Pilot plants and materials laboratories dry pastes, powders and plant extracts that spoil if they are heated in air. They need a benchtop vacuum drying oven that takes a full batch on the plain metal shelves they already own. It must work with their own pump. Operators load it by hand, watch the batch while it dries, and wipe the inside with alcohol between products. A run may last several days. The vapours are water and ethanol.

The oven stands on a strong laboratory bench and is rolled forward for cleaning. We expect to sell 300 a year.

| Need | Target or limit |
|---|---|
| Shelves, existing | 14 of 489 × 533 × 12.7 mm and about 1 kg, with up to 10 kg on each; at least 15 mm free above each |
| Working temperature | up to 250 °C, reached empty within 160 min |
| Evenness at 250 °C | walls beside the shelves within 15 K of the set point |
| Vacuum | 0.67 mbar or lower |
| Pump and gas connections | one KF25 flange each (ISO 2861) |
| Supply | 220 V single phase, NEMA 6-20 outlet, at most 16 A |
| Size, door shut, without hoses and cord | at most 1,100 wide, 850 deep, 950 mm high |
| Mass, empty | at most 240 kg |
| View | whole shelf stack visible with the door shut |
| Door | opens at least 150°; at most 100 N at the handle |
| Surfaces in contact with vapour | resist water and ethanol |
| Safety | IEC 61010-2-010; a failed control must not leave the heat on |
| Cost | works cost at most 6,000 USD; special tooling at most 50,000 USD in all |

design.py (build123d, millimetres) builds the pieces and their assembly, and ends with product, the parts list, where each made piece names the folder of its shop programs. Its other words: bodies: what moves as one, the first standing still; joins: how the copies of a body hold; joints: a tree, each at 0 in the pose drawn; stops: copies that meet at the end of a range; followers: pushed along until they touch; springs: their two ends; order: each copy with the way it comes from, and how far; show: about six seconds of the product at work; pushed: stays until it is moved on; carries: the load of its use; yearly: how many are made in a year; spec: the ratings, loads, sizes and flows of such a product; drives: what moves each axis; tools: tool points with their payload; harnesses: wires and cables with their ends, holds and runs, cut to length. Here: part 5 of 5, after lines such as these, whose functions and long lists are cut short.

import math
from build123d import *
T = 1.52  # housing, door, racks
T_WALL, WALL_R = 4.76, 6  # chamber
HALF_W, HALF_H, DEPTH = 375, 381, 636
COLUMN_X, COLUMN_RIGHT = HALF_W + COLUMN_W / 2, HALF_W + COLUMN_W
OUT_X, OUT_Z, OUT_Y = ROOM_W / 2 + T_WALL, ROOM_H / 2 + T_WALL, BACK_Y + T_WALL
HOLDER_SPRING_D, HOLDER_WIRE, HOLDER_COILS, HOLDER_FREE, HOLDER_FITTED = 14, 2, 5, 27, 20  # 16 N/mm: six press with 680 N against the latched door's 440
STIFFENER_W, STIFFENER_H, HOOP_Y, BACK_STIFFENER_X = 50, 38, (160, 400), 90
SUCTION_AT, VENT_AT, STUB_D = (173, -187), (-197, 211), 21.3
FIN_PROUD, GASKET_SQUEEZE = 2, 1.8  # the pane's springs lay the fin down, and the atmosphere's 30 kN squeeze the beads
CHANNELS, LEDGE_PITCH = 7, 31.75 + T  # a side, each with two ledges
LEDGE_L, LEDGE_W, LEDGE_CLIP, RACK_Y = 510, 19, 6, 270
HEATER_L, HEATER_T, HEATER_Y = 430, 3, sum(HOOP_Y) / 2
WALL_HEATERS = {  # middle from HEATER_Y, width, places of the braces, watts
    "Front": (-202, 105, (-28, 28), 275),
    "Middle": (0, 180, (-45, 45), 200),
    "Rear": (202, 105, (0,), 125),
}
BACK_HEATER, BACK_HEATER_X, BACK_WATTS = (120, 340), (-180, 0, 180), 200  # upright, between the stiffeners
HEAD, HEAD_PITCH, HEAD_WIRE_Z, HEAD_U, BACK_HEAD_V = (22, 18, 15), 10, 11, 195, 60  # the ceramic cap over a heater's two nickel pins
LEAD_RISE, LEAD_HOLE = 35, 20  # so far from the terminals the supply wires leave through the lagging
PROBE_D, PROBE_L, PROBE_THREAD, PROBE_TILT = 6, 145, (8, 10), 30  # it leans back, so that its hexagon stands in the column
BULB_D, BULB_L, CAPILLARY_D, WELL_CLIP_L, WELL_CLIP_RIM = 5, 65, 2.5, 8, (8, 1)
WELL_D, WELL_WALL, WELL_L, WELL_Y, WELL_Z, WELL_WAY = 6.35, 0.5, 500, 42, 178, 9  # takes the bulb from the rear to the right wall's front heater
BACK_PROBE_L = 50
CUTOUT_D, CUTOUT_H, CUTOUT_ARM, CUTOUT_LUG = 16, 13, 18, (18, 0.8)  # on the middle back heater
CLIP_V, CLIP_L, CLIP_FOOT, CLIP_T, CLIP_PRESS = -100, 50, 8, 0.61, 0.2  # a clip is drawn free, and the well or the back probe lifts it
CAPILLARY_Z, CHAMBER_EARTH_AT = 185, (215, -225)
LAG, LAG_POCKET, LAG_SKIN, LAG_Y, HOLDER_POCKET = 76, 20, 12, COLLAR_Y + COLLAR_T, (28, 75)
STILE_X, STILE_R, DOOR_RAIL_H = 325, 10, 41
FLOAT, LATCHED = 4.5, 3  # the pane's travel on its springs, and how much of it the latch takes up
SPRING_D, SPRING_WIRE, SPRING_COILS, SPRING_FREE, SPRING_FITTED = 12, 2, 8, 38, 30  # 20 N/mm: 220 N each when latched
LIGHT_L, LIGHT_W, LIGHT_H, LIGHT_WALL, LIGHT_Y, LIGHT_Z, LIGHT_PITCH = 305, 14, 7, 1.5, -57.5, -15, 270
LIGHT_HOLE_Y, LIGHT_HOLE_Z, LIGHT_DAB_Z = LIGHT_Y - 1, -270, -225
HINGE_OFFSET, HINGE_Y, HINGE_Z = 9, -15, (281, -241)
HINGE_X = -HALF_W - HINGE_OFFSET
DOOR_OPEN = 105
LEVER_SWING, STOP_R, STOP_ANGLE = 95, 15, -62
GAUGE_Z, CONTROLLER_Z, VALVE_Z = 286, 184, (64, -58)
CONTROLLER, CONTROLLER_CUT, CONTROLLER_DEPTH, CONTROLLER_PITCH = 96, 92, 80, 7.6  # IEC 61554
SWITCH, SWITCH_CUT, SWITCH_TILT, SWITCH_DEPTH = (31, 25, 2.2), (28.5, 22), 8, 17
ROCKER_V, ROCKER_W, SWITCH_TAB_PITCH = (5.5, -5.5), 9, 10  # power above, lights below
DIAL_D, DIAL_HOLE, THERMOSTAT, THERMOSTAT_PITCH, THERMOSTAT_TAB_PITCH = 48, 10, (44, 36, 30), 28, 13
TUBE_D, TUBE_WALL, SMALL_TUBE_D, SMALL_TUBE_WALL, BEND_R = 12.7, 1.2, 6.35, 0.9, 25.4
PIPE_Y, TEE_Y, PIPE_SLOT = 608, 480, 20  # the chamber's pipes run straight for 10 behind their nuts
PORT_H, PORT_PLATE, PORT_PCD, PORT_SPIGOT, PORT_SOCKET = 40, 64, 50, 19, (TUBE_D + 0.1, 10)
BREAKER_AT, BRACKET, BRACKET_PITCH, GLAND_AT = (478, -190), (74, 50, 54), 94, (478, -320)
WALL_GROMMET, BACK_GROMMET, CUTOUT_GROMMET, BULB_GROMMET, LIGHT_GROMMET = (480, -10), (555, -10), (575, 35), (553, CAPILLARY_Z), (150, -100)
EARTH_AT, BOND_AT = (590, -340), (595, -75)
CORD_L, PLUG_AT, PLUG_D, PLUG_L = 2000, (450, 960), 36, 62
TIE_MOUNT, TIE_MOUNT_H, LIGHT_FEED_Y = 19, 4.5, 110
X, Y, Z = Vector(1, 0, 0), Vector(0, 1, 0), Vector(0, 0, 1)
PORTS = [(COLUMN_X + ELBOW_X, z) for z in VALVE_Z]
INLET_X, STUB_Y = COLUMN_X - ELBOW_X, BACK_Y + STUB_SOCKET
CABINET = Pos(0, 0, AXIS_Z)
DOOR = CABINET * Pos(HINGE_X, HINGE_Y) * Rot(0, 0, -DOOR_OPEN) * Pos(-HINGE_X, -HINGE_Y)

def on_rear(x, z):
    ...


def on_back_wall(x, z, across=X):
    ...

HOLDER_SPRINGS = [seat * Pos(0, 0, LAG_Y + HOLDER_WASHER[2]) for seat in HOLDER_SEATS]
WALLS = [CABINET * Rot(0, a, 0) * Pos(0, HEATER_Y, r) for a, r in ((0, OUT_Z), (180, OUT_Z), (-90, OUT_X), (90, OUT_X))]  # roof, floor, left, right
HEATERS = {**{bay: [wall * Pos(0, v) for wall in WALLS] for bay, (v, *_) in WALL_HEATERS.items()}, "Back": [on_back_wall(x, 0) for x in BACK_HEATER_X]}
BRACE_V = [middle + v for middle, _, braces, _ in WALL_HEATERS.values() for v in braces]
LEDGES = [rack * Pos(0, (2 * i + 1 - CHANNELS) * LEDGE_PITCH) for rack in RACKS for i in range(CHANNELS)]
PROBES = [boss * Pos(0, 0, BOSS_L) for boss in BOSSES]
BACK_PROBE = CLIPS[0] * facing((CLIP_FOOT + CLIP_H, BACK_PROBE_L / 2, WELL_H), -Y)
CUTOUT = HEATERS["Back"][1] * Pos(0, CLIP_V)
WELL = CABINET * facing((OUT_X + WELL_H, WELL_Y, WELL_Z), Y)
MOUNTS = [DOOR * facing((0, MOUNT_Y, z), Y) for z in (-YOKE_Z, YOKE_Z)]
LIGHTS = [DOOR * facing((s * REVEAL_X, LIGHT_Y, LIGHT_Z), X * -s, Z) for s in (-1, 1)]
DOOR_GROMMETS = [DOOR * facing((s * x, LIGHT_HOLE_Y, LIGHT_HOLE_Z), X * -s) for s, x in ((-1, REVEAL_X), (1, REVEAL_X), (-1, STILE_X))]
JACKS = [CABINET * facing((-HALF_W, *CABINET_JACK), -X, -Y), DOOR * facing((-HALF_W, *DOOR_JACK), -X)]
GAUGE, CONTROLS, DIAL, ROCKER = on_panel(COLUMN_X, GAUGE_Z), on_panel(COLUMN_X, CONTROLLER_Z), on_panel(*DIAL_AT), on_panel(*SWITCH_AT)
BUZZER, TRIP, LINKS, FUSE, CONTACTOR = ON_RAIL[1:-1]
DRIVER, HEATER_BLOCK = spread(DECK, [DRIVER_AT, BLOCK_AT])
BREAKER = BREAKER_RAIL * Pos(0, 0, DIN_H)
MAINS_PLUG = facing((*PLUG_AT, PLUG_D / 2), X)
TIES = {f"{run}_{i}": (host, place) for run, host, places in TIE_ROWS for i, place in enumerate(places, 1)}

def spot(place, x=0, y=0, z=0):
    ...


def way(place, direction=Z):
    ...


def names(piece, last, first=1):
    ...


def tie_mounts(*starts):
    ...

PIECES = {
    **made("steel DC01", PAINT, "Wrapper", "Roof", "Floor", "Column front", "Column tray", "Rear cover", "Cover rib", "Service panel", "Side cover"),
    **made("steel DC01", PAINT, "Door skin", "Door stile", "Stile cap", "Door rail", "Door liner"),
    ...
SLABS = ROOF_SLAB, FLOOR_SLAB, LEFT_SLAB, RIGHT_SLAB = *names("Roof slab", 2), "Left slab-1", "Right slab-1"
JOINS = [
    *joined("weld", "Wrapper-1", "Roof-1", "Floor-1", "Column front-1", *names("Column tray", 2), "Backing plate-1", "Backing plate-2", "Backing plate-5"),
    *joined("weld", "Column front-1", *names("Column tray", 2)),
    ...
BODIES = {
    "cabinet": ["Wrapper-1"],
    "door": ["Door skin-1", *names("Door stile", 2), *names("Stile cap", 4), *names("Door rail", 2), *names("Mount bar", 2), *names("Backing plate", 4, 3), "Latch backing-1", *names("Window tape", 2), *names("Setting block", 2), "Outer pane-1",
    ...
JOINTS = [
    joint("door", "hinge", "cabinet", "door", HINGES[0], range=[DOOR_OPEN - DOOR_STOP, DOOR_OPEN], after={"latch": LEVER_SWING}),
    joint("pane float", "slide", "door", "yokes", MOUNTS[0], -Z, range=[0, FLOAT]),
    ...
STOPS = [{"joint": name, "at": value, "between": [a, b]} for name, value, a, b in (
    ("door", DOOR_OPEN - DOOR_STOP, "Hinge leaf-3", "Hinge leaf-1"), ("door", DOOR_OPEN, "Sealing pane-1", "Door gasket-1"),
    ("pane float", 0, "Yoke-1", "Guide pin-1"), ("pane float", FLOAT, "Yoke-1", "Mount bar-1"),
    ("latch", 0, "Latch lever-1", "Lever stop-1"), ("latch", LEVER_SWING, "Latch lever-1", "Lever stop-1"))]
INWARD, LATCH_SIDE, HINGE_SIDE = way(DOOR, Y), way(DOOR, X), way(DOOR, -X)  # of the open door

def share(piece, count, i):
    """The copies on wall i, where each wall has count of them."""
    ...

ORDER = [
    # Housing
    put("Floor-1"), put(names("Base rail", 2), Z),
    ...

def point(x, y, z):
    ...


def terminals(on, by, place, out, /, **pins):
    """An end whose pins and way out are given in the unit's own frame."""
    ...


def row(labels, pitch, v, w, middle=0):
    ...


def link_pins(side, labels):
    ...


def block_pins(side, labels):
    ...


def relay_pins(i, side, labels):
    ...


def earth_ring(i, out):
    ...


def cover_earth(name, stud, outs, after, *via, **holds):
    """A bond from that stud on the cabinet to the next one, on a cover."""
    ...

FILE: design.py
def tied(bundle, **alongs):
    """Cable ties on the named mounts, for a bundle of that diameter."""
    return {name: {"tie": tie_mounts(name)[0], "at": spot(TIES[name][1], z=TIE_MOUNT_H + bundle / 2), "along": list(along)} for name, along in alongs.items()}


def fork(x, y, z, along):
    return {"at": point(x, y, z), "along": list(along)}


def through(grommet, u, v):
    """A way out of the cabinet through one quarter of a grommet."""
    return [(HALF_W + x, grommet[0] + 3 * u, grommet[1] + 3 * v) for x in (-10, 10)]


HEAVY, HOT, FINE = "2.5 mm2", "1.5 mm2 nickel mica glass", "0.75 mm2"
VOLTS, AMPS, WALL_AMPS, BACK_AMPS, TAPE_PITCH = 220, 13.6, 10.9, 2.7, 300
BLOCK_NETS = {"W": "L3", "N": "N2", "C": "L10", "B": "L11"}
GAP_X, GAP_Y, GAP_Z = [wall + LAG + 4 for wall in (OUT_X, OUT_Y, OUT_Z)]  # where a lead lies on the lagging
LEAD_Y = HEATER_Y + WALL_HEATERS["Rear"][0] + LEAD_RISE
HEATER_LEADS = [  # corners, and between two of them the slab that the lead is fixed to with glass tape
    [(HEAD_U, LEAD_Y, GAP_Z), RIGHT_SLAB, (GAP_X, LEAD_Y, GAP_Z), RIGHT_SLAB, (GAP_X, 495, 10), *through(WALL_GROMMET, 1, 1)],
    [(-HEAD_U, LEAD_Y, -GAP_Z), FLOOR_SLAB, (GAP_X, 460, -GAP_Z), RIGHT_SLAB, (GAP_X, 465, -30), *through(WALL_GROMMET, -1, -1)],
    [(-GAP_X, LEAD_Y, HEAD_U), LEFT_SLAB, (-GAP_X, 460, GAP_Z), ROOF_SLAB, (GAP_X, 460, GAP_Z), RIGHT_SLAB, (GAP_X, 465, 10), *through(WALL_GROMMET, -1, 1)],
    [(GAP_X, LEAD_Y, -HEAD_U), RIGHT_SLAB, (GAP_X, 495, -30), *through(WALL_GROMMET, 1, -1)],
    *[[(x, GAP_Y, LEAD_RISE - BACK_HEAD_V), "Back slab-1", (GAP_X, GAP_Y, z), (GAP_X, BACK_GROMMET[0] + 5 * u, (z + BACK_GROMMET[1]) / 2), *through(BACK_GROMMET, u, v)]
      for x, (z, u, v) in zip(BACK_HEATER_X, ((20, -1, 1), (-2, 1, 1), (-25, 1, -1)))],
]
CUTOUT_LEAD_Z = -CLIP_V - CUTOUT_ARM - LEAD_RISE
CUTOUT_LEAD = [(0, GAP_Y, CUTOUT_LEAD_Z), "Back slab-1", (GAP_X, GAP_Y, CUTOUT_LEAD_Z), (GAP_X, *CUTOUT_GROMMET), *through(CUTOUT_GROMMET, 0, 0), (HALF_W + 40, 570, -40)]
CORD_LOOP = [(300, PLUG_AT[1]), (-250, PLUG_AT[1]), (-345, 870), (-250, 780), (380, 780)]  # as it lies behind the oven
BESIDE_PIPE = (TUBE_D + CAPILLARY_D) / 2
CAPILLARY_TIES = [*[(COLUMN_X - BESIDE_PIPE, TEE_Y, z, -Z) for z in (120, 10)], (INLET_X, 375, VALVE_Z[1] + BESIDE_PIPE, -Y),
                  *[(INLET_X + BESIDE_PIPE, y, VALVE_Z[1], -Y) for y in (290, 205)]]
CONTROLLER_U = CONTROLLER_CUT / 2 - 5.3


def controller_pins(side, first, labels):
    pins = {name: (side * CONTROLLER_U, (first + i - 4.5) * CONTROLLER_PITCH, -CONTROLLER_DEPTH) for i, name in enumerate(labels.split())}
    return terminals("Controller case-1", "ferrule", CONTROLS, -Z, **pins)


def rocker_pins(i):
    return terminals("Switch housing-1", "spade 6.3", ROCKER, -Z, **row("lamp in out", SWITCH_TAB_PITCH, ROCKER_V[i], -SWITCH_DEPTH - 1))


def limit_pins(*labels):
    tabs = row("alarm in out", THERMOSTAT_TAB_PITCH, -19, -21 - T)
    return terminals("Thermostat body-1", "spade 6.3", DIAL, -Y, **{name: tabs[name] for name in labels})


def control_wires(*wires):
    return [[net, a, b, f"{FINE} {'red' if net[0] == 'L' else 'white'}", 0.2] for net, a, b in wires]


def heater_pins(bay, i, side):
    u, v = (0, BACK_HEAD_V) if bay == "Back" else (HEAD_U, 0)
    return terminals(f"{bay} heater-{i}", "weld", HEATERS[bay][i - 1], Y * side, **row("A B", HEAD_PITCH, v + side * HEAD[1] / 2, HEAD_WIRE_Z, middle=u))


def hot_wires(watts, *wires):
    return [[net, a, b, f"{HOT} {'black' if net[0] == 'L' else 'white'}", round(watts / VOLTS, 1)] for net, a, b in wires]


def heater_link(i, hoop):
    """Two wires over a hoop of wall i, which put the heaters before and behind it in parallel."""
    bays, v = list(WALL_HEATERS), HOOP_Y[hoop] - HEATER_Y
    flank = [(STIFFENER_W, HEAD_WIRE_Z), (STIFFENER_W / 2 + 10, STIFFENER_H + 6)]
    arch = [spot(WALLS[i - 1], HEAD_U, v + s * reach, z) for s in (-1, 1) for reach, z in flank[::-s]]
    return {"name": f"{bays[hoop]} link {i}", "after": share("Heater nut", 2 * len(BRACE_V), i)[0],
            "ends": {"before": heater_pins(bays[hoop], i, 1), "behind": heater_pins(bays[hoop + 1], i, -1)},
            "runs": [{"via": ["before", 0, *arch, "behind"], "dressed": True}],
            "wires": hot_wires(sum(WALL_HEATERS[bay][3] for bay in bays[:hoop + 1]), ("L3", "behind.A", "before.A"), ("N2", "behind.B", "before.B"))}


def hot_lead(name, end, route, watts, labels):
    """Two wires from an end under the lagging, out through it and over it to the named ways of the ceramic block."""
    bend = Vector(end["at"]) + Vector(end["out"]) * (LEAD_RISE - HEAD[1] / 2)
    holds, via = {}, ["hot", 0, list(bend)]
    for k, item in enumerate(route):
        if isinstance(item, str):
            a, b = Vector(route[k - 1]), Vector(route[k + 1])
            count = math.ceil((b - a).length / TAPE_PITCH)
            for n in range(count):
                tape = f"tape {len(holds)}"
                holds[tape] = {"by": "tape", "on": item, "after": item, **fork(*a + (b - a) * (n + 0.5) / count, way(CABINET, (b - a).normalized()))}
                via += [tape, 0]
        else:
            via.append(point(*item))
    return {"name": name, "after": "Back slab-1", "ends": {"hot": end | {"after": end["on"]}, "block": block_pins(1, labels)}, "holds": holds, "runs": [{"via": [*via, "block"], "dressed": True}],
            "wires": hot_wires(watts, *[(BLOCK_NETS[label[0]], f"block.{label}", f"hot.{pin}") for label, pin in zip(labels.split(), "AB")])}


def heater_lead(number):
    """From a wall's rear heater, or from a back heater."""
    if number <= len(WALLS):
        end, watts, pole = heater_pins("Rear", number, 1), sum(h[3] for h in WALL_HEATERS.values()), "W"
    else:
        end, watts, pole = heater_pins("Back", number - len(WALLS), -1), BACK_WATTS, "B"
    return hot_lead(f"Heater {number}", end, HEATER_LEADS[number - 1], watts, f"{pole}{number} N{number}")


def probe_end(copy, place, length):
    return {"on": copy, "by": "lead", "at": spot(place, z=length), "out": way(place)}


def probe_cable(name):
    """A Pt100's three cores, from the end of that name to its input."""
    cores = [[f"RTD {name} {pin}", str(i), pin, colour, 0.001] for i, (pin, colour) in enumerate((("A", "white"), ("B", "red"), ("b", "red")), 1)]
    return {"kind": "3x0.22 screened glass-braid cable", "d": 4, "from": name, "to": f"{name} input", "cores": cores}


HARNESSES = [
    {"name": "Cord", "after": "Mains plug-1",
     "ends": {"plug": {"on": "Mains plug-1", "by": "mould", "at": spot(MAINS_PLUG), "out": way(MAINS_PLUG, -Z)},
              "strip": {"by": "strip", **fork(GLAND_AT[0], DEPTH - 60, GLAND_AT[1], -Y)},
              "breaker": terminals("Breaker-1", "ferrule", BREAKER, Y, **row("L N", 17.8, 42.5, 20)), "earth": earth_ring(1, -Y)},
     "holds": {"gland": {"by": "Cord gland-1", **fork(GLAND_AT[0], DEPTH + 9, GLAND_AT[1], -Y)}, **tied(4, earth_1=-X)},
     "runs": [["plug", CORD_L, *[[x, y, 5] for x, y in CORD_LOOP], [GLAND_AT[0], 740, 90], "gland", 70, "strip"],
              {"via": ["strip", 125, point(GLAND_AT[0], 555, -295), "breaker"], "cover": "sleeve"}, ["strip", 100, "earth_1", 90, "earth"]],
     "cables": [{"kind": "3x2.5 mains cord", "d": 9, "from": "plug", "to": "strip", "cores": [["L", "1", "1", "black", AMPS], ["N", "2", "2", "white", AMPS], ["PE", "3", "3", "green-yellow", 0]]}],
     "wires": [["L", "strip.1", "breaker.L", f"{HEAVY} black", AMPS], ["N", "strip.2", "breaker.N", f"{HEAVY} white", AMPS], ["PE", "strip.3", "earth.1", f"{HEAVY} green-yellow"]]},
    {"name": "Feed", "after": "Mains plug-1",
     "ends": {"breaker": terminals("Breaker-1", "ferrule", BREAKER, -Y, **row("L N", 17.8, -42.5, 20)),
              "contactor": terminals("Contactor-1", "ferrule", CONTACTOR, Y, **row("L N", 28, 42.5, 54)),
              "fuses": terminals("Fuse holder-1", "ferrule", FUSE, Y, **row("L N", 18, 40, 22))},
     "runs": [{"via": ["breaker", 380, point(480, 480, -110), "contactor"], "cover": "ties"}, ["contactor", 90, "fuses"]],
     "wires": [[f"{net}1", f"{a}.{net}", f"{b}.{net}", f"{HEAVY} {colour}", amps] for a, b, amps in (("breaker", "contactor", AMPS), ("contactor", "fuses", 0.2)) for net, colour in (("L", "black"), ("N", "white"))]},
    {"name": "Load", "after": "@gear",
     "ends": {"contactor": terminals("Contactor-1", "ferrule", CONTACTOR, -Y, **row("L N", 28, -42.5, 54)),
              "relay": relay_pins(1, -1, "in out"), "back relay": relay_pins(2, -1, "in out"), "block": block_pins(-1, "W4 N4"), "back block": block_pins(-1, "C8")},
     "holds": {"y": fork(440, 408, -345, Y), **tied(8, load_1=Z), "z": fork(402, 418, -225, Z)},
     "runs": [["contactor", 75, "y", 95, "relay"], ["y", 105, "load_1", 37, "z"], ["z", 90, "block"], ["z", 72, "back relay"], ["z", 148, point(402, 490, -205), "back block"]],
     "wires": [["L2", "contactor.L", "relay.in", f"{HEAVY} black", WALL_AMPS], ["L3", "relay.out", "block.W4", f"{HEAVY} black", WALL_AMPS], ["N2", "contactor.N", "block.N4", f"{HEAVY} white", AMPS],
               ["L2", "contactor.L", "back relay.in", f"{HEAVY} black", BACK_AMPS], ["L10", "back relay.out", "back block.C8", f"{HEAVY} black", BACK_AMPS]]},
    *[heater_link(i + 1, hoop) for i in range(len(WALLS)) for hoop in range(len(HOOP_Y))],
    *[heater_lead(i + 1) for i in range(len(HEATER_LEADS))],
    hot_lead("Back cutout", terminals("Back cutout-1", "weld", CUTOUT, Y, **row("A B", HEAD_PITCH, CUTOUT_ARM + HEAD[1] / 2, HEAD_WIRE_Z)), CUTOUT_LEAD, len(BACK_HEATER_X) * BACK_WATTS, "B8 C8"),
    {"name": "Chamber earth", "after": "Foot bolt-1",  # its hot ring is a bare one of solid nickel
     "ends": {"chamber": earth_ring(2, X) | {"by": "ring M5 nickel"}, "cabinet": earth_ring(3, Z)},
     "holds": {"tape": {"by": "tape", "on": "Back slab-1", "after": "Back slab-1", **fork(GAP_X - 1, 548, -125, Z)}},
     "runs": [{"via": ["chamber", 0, point(GAP_X - 1, 548, CHAMBER_EARTH_AT[1]), "tape", 0,
                       *[point(*p) for p in ((GAP_X - 1, 548, -25), *through(BACK_GROMMET, -1, -1), (HALF_W + 22, BOND_AT[0] - 15, -20))], "cabinet"], "dressed": True}],
     "wires": [["PE", "cabinet.1", "chamber.1", f"{HEAVY} nickel-clad mica glass green-yellow"]]},
    cover_earth("Service panel", 4, (-Z, -Z), "@gear", 150),
    cover_earth("Side cover", 6, (-Y, Y), "@gear", 95, "bond_1", 150, **tied(4, bond_1=X)),
    cover_earth("Rear cover", 8, (Z, -Z), "Back slab-1", 130),
    {"name": "Switching", "after": "@gear",
     "ends": {"rocker": rocker_pins(0), "limit": limit_pins("in", "out"),
              "links": link_pins(-1, "L2 L3 L4 N5 N6 N7 N8"),
              "buzzer": terminals("Buzzer-1", "ferrule", BUZZER, -Y, N=(4, -40, 22)),
              "trip": terminals("Trip relay-1", "ferrule", TRIP, -Y, **row("11 12 23", 5.5, -40, 22)),
              "fuses": terminals("Fuse holder-1", "ferrule", FUSE, -Y, **row("L N", 18, -40, 22)),
              "coil": terminals("Contactor-1", "ferrule", CONTACTOR, -Y, **row("A1 A2", 20, -42.5, 18))},
     "holds": {**tied(7, tray_1=Y, tray_2=Y, tray_3=Y), "y": fork(434, 250, -370, Y)},
     "runs": [["rocker", 150, "tray_1"], ["limit", 115, "tray_1"], ["tray_1", 70, "tray_2", 25, "y", 34, "tray_3"], ["y", 60, "trip"], ["y", 70, "buzzer"], ["y", 85, "links"], ["tray_3", 85, "fuses"], ["tray_3", 115, "coil"]],
     "wires": control_wires(
         ("L4", "fuses.L", "rocker.in"), ("L5", "rocker.out", "links.L2"), ("N5", "fuses.N", "links.N5"), ("N5", "links.N6", "rocker.lamp"), ("L5", "links.L4", "trip.23"),
         ("L5", "links.L3", "limit.in"), ("L6", "limit.out", "trip.11"), ("L8", "trip.12", "coil.A1"), ("N5", "links.N7", "coil.A2"), ("N5", "links.N8", "buzzer.N"))},
    {"name": "Controller", "after": "@gear",
     "ends": {"controller": controller_pins(1, 0, "L N common alarm"), "rocker": rocker_pins(1), "limit": limit_pins("alarm"),
              "links": link_pins(1, "L2 L3 L4 N5 N6 N7 N8"),
              "buzzer": terminals("Buzzer-1", "ferrule", BUZZER, Y, L=(-4, 40, 22)),
              "trip": terminals("Trip relay-1", "ferrule", TRIP, Y, **row("24 A1 A2", 5.5, 40, 22)),
              "driver": terminals("Light driver-1", "ferrule", DRIVER, -Y, **row("L N", 6, -16, 11, middle=15))},
     "holds": {**tied(6, mains_1=-Z, mains_2=-Z, mains_3=-Z, panel_1=Z), "y": fork(415, 205, -190, Y), "z": fork(418, 250, -190, Y)},
     "runs": [["controller", 148, "mains_1", 98, "mains_2", 98, "mains_3", 148, point(402, 200, -105), "y"], ["rocker", 90, "panel_1"], ["limit", 135, "panel_1"], ["panel_1", 148, "y", 47, "z"],
              ["y", 50, "buzzer"], ["y", 70, "trip"], ["z", 65, "links"], ["z", 75, "driver"]],
     "wires": control_wires(
         ("L5", "links.L2", "controller.L"), ("N5", "links.N5", "controller.N"), ("L5", "links.L3", "controller.common"),
         ("L7", "controller.alarm", "trip.24"), ("L7", "trip.24", "buzzer.L"), ("L7", "buzzer.L", "trip.A1"), ("L7", "limit.alarm", "trip.A1"), ("N5", "links.N6", "trip.A2"),
         ("L5", "links.L4", "rocker.in"), ("L9", "rocker.out", "driver.L"), ("N5", "links.N7", "rocker.lamp"), ("N5", "links.N8", "driver.N"))},
    {"name": "Relay drive", "after": "@gear",
     "ends": {"controller": controller_pins(-1, 0, "plus1 minus1 plus2 minus2"), **{f"relay {i}": relay_pins(i, 1, "plus minus") for i in (1, 2)}},
     "holds": tied(6, drive_1=Y, drive_2=-Z, drive_3=-Z),
     "runs": [{"via": via, "cover": "twisted"} for via in (["controller", 130, "drive_1", 135, "drive_2", 110, "drive_3", 260, point(390, 405, -80), point(440, 440, -160), "relay 1"], ["drive_3", 115, "relay 2"])],
     "wires": [[f"SSR{i}{sign}", f"controller.{pin}{i}", f"relay {i}.{pin}", f"AWG22 600 V {colour}", 0.02]
               for i, colours in ((1, ("orange", "violet")), (2, ("yellow", "grey"))) for sign, pin, colour in zip("+-", ("plus", "minus"), colours)]},
    {"name": "Front probe", "after": "@gear",
     "ends": {"front": probe_end("Temperature probe-1", PROBES[0], PROBE_L), "front input": controller_pins(1, 7, "A B b")},
     "runs": [["front", 310, point(460, 200, 60), point(500, 240, 170), "front input"]], "cables": [probe_cable("front")]},
    {"name": "Probes", "after": "@gear",
     "ends": {"middle": probe_end("Temperature probe-2", PROBES[1], PROBE_L), "back": probe_end("Back probe-1", BACK_PROBE, BACK_PROBE_L),
              "middle input": controller_pins(-1, 4, "A B b"), "back input": controller_pins(-1, 7, "A B b")},
     "holds": {**tied(4, probe_1=-Y, probe_2=-Y), **tied(8, probe_3=-Y)},
     "runs": [["back", 325, *[point(x, BULB_GROMMET[0] + 2, CAPILLARY_Z + 4) for x in (OUT_X - 20, HALF_W - 10, HALF_W + 10)], "probe_1", 92, "probe_2", 92, "probe_3"],
              ["middle", 295, point(445, 385, 60), point(420, 375, 150), "probe_3"], ["probe_3", 143, "middle input"], ["probe_3", 143, "back input"]],
     "cables": [probe_cable("middle"), probe_cable("back")]},
    {"name": "Light feed", "after": "Light socket-1",
     "ends": {"driver": terminals("Light driver-1", "ferrule", DRIVER, Y, **row("plus minus", 5, 16, 11, middle=-15)) | {"after": "Gear screw-1"},
              "socket": terminals("Light socket-1", "solder", JACKS[0], -Z, **row("plus minus", 5, 0, -14))},
     "holds": tied(4, drop_1=-Z, drop_2=-Z, right_1=-X, floor_1=-X, floor_2=-X, floor_3=-X, floor_4=-X, left_1=-X),
     "runs": [["driver", 270, point(405, 230, -90), point(HALF_W + 15, *LIGHT_GROMMET), point(HALF_W - 15, *LIGHT_GROMMET), "drop_1", 106, "drop_2", 130, point(HALF_W - 20, 112, -340),
               "right_1", 140, point(250, LIGHT_FEED_Y, -347), "floor_1", 125, "floor_2", 125, "floor_3", 125, "floor_4", 140, point(-250, LIGHT_FEED_Y, -347), "left_1", 140, point(-GAP_X - 5, 90, -345), "socket"]],
     "cables": [{"kind": "2x0.34 silicone cable", "d": 3.5, "from": "driver", "to": "socket", "cores": [["+12V", "plus", "plus", "red", 0.35], ["0V", "minus", "minus", "black", 0.35]]}]},
    {"name": "Light lead",
     "ends": {name: {"on": f"Light socket-{i}", "drawn": f"Light plug-{i}", "by": "barrel", "at": spot(JACKS[i - 1], 0, 14, 10), "out": way(JACKS[i - 1], Y)} for i, name in ((1, "cabinet"), (2, "door"))},
     "runs": [["cabinet", 155, point(HINGE_X - 28, HINGE_Y + 28, HINGE_Z[1]), "door"]],
     "cables": [{"kind": "2x0.34 flex cable", "d": 3.5, "from": "cabinet", "to": "door", "cores": [["+12V", "1", "1", "red", 0.35], ["0V", "2", "2", "black", 0.35]]}]},

    {"name": "Door lights", "after": tie_mounts("stile")[0],
     "ends": {"socket": terminals("Light socket-2", "solder", JACKS[1], -Z, **row("plus minus", 5, 0, -14)),
              **{f"board {i}": {"board": f"Light board-{i}", "ref": "J1", "out": way(light, Vector(-0.96, 0, 0.28))} for i, light in enumerate(LIGHTS, 1)}},
     "holds": {**tied(4, stile_1=Z, **{f"door_{i}": LATCH_SIDE for i in range(1, 7)}), "y": {"at": spot(DOOR_GROMMETS[2], z=9), "along": LATCH_SIDE, "body": "door"},
               **{f"dab {i}": {"by": "glue", "on": "Door liner-1", "after": "@liner", "at": spot(light, LIGHT_DAB_Z - LIGHT_Z, 0, 2), "along": list(Z)} for i, light in enumerate(LIGHTS, 1)}},  # neutral-curing silicone sealant
     "runs": [["socket", 150, spot(DOOR_GROMMETS[2], z=-14), "y"], ["y", 130, spot(DOOR, 18 - STILE_X, LIGHT_HOLE_Y, LIGHT_HOLE_Z + 25), *[spot(DOOR_GROMMETS[0], z=w) for w in (-6, 6)], "dab 1", 64, "board 1"],
              ["y", 105, spot(DOOR, -300, -58, -310), "door_1", 96, "door_2", 96, "door_3", 135, spot(DOOR, 0, -57, -350), "door_4", 96, "door_5", 96, "door_6", 88, spot(DOOR, 305, -58, -326), "stile_1", 140,
               spot(DOOR, STILE_X - 12, LIGHT_HOLE_Y, LIGHT_HOLE_Z + 20), *[spot(DOOR_GROMMETS[1], z=w) for w in (-12, 6)], "dab 2", 64, "board 2"]],
     "wires": [[net, f"socket.{pin}", f"board {i}.{pad}", f"AWG24 silicone {colour}", 0.18] for i in (1, 2) for net, pin, pad, colour in (("+12V", "plus", 1, "red"), ("0V", "minus", 2, "black"))]},
    {"name": "Capillary", "after": "@vent line",  # of the limit thermostat, tied along the cold vent pipe, clear of all terminals
     "ends": {"bulb": probe_end("Limit bulb-1", WELL, WELL_L + WELL_CLIP_RIM[1]),
              "thermostat": {"on": "Thermostat body-1", "by": "lead", "at": spot(DIAL, 0, THERMOSTAT[1] / 2, -T - 6), "out": list(Z)}},
     "holds": {**{f"pipe {i}": {"tie": "Drop pipe-1", **fork(*tie)} for i, tie in enumerate(CAPILLARY_TIES, 1)}, **tied(CAPILLARY_D, limit_1=-Z)},
     "runs": [["bulb", 275, *[point(x, BULB_GROMMET[0] + 2, CAPILLARY_Z - 3) for x in (HALF_W - 10, HALF_W + 15)],
               "pipe 1", 111, "pipe 2", 142, "pipe 3", 88, "pipe 4", 86, "pipe 5", 149, "limit_1", 113, "thermostat"]],
     "cables": [{"kind": "copper capillary tube in a glass-braid sleeve", "d": CAPILLARY_D, "from": "bulb", "to": "thermostat"}]},
]

product = {
    "name": "Benchtop vacuum drying oven, 143 L, 250 C",
    "yearly": 300,
    "pieces": PIECES,
    "bodies": BODIES,
    "joins": JOINS,
    "joints": JOINTS,
    "stops": STOPS,
    "followers": [{"joint": "hook", "between": ["Hook peg-1", "Latch base-1"], "pushed": True}],  # the greased groove steers the peg both ways
    "springs": [{"copy": f"Pane spring-{i}", "from": ["door", spot(mount)], "to": ["yokes", spot(mount, z=SPRING_FITTED)]} for i, mount in enumerate(MOUNTS, 1)]
    + [{"copy": f"Holder spring-{i}", "from": ["cabinet", spot(seat)], "to": ["cabinet", spot(seat, z=HOLDER_FITTED)]} for i, seat in enumerate(HOLDER_SPRINGS, 1)],
    "drives": [],  # hand and atmosphere move everything
    "tools": [{"on": "Ledge-4", "at": spot(CABINET, 0, RACK_Y), "payload_kg": 2 * CHANNELS * 10}],
    "carries": [{"on": names("Ledge", len(LEDGES)), "newtons": 2 * CHANNELS * 110}],  # fourteen shelves, each with its 10 kg
    # Supply: 220 V single phase, 13.6 A, by the cord to a 2-pole breaker of 16 A; its earth core has a stud of its own.
    # Heaters, 600 W on each of five walls, in two zones: breaker, contactor (Feed), a solid state relay each, ceramic block (Load).
    # Four walls, 10.9 A: leads (Heater 1 to 4), links over the hoops. Back wall, 2.7 A: its own cut-out (Back cutout), leads (Heater 5 to 7).
    # Control, 220 V behind two fuses of 2 A: power rocker, distribution block, limit thermostat, trip relay's break contact 11-12, contactor's coil (Switching).
    # Trip: the thermostat's second contact or the controller's alarm pulls in the trip relay and sounds the buzzer (Controller). The relay holds itself
    # by 23-24, so the heaters stay off until the power rocker has been switched off and on.
    # Controller 5 W (Controller), 12 V outputs to the relays (Relay drive). Loop 1 holds the right wall's middle at the set point and displays it, loop 2 the back wall (Probes).
    # The front bay overrides loop 1 at 5 K over the set point (Front probe). Any probe 15 K over closes the alarm contact. The limit bulb lies on the right front heater (Capillary).
    # Earth: chamber and covers have their own wires, the bare gear plate and breaker cover their screws. The door carries nothing but 12 V SELV.
    # Lights, 12 V 0.35 A: lights rocker, driver (Controller), cabinet's socket (Light feed), plugged lead (Light lead), two boards (Door lights).
    "harnesses": HARNESSES,
    "order": ORDER,
    "show": [
        {"move": {"latch": LEVER_SWING}, "seconds": 0.5},
        {"move": {"door": DOOR_OPEN, "pane float": LATCHED}, "seconds": 1.4},
        {"move": {"latch": 0}, "seconds": 0.6},
        {"move": {"power": 2 * SWITCH_TILT, "limit": 225, "vacuum valve": 90}, "seconds": 0.6},
        {"move": {"lights": 2 * SWITCH_TILT}, "seconds": 0.2},
        {"light": True, "seconds": 0.3},
        {"move": {"gauge": 265, "pane float": LATCHED - GASKET_SQUEEZE}, "seconds": 0.9},
        {"move": {"vacuum valve": 0}, "seconds": 0.3},
        {"move": {"vent valve": 90, "gauge": 0, "power": 0, "lights": 0, "pane float": LATCHED}, "seconds": 0.7},
        {"move": {"latch": LEVER_SWING}, "seconds": 0.5},
        {"move": {"door": 0, "pane float": 0}, "seconds": 1.2},
    ],
    "spec": {
        "grams": 209000,
        "volts": VOLTS, "watts": 3000, "range_c": [25, 250], "mbar": 0.67,
        "hot": {copy: 300 for bay, places in HEATERS.items() for copy in names(f"{bay} heater", len(places))},  # the hottest sheath, at the end of a warm-up to 250 C
        "flows": [{"of": "air", "bar": -1, "in": spot(on_back_wall(*stub), z=2 - T_WALL), "out": spot(on_rear(*port), z=PORT_H - 6), "open": {valve: 90}, "shut": {valve: 0}, "bore": 9}
                  for stub, port, valve in zip((SUCTION_AT, VENT_AT), PORTS, ("vacuum valve", "vent valve"))],
        "loads": [{"joint": "latch", "newtons": 100}],
        "vacuum": [*names("Chamber half", 2), "Chamber back-1"],
        "wetted": ["Chamber back-1", "Sealing pane-1", "Door gasket-1", *names("Ledge", len(LEDGES)), "Tee-1", *[f"{line} pipe-1" for line in ("Suction", "Vent", "Drop", "Gauge")],
                   *[f"Gauge {piece}-1" for piece in ("connector", "washer", "case")],
                   *[copy for piece in ("Chamber half", "Weld connector", "Valve body", "Valve stem", "Port pipe", "KF port") for copy in names(piece, 2)],
                   *[copy for piece in ("Elbow", "Elbow seal") for copy in names(piece, 4)]],
        "meets": ["water vapour", "ethanol"],
        "mates": [[f"KF port-{i}", "KF25 flange", spot(on_rear(*p), z=PORT_H), [0, 1, 0]] for i, p in enumerate(PORTS, 1)],
    },
}
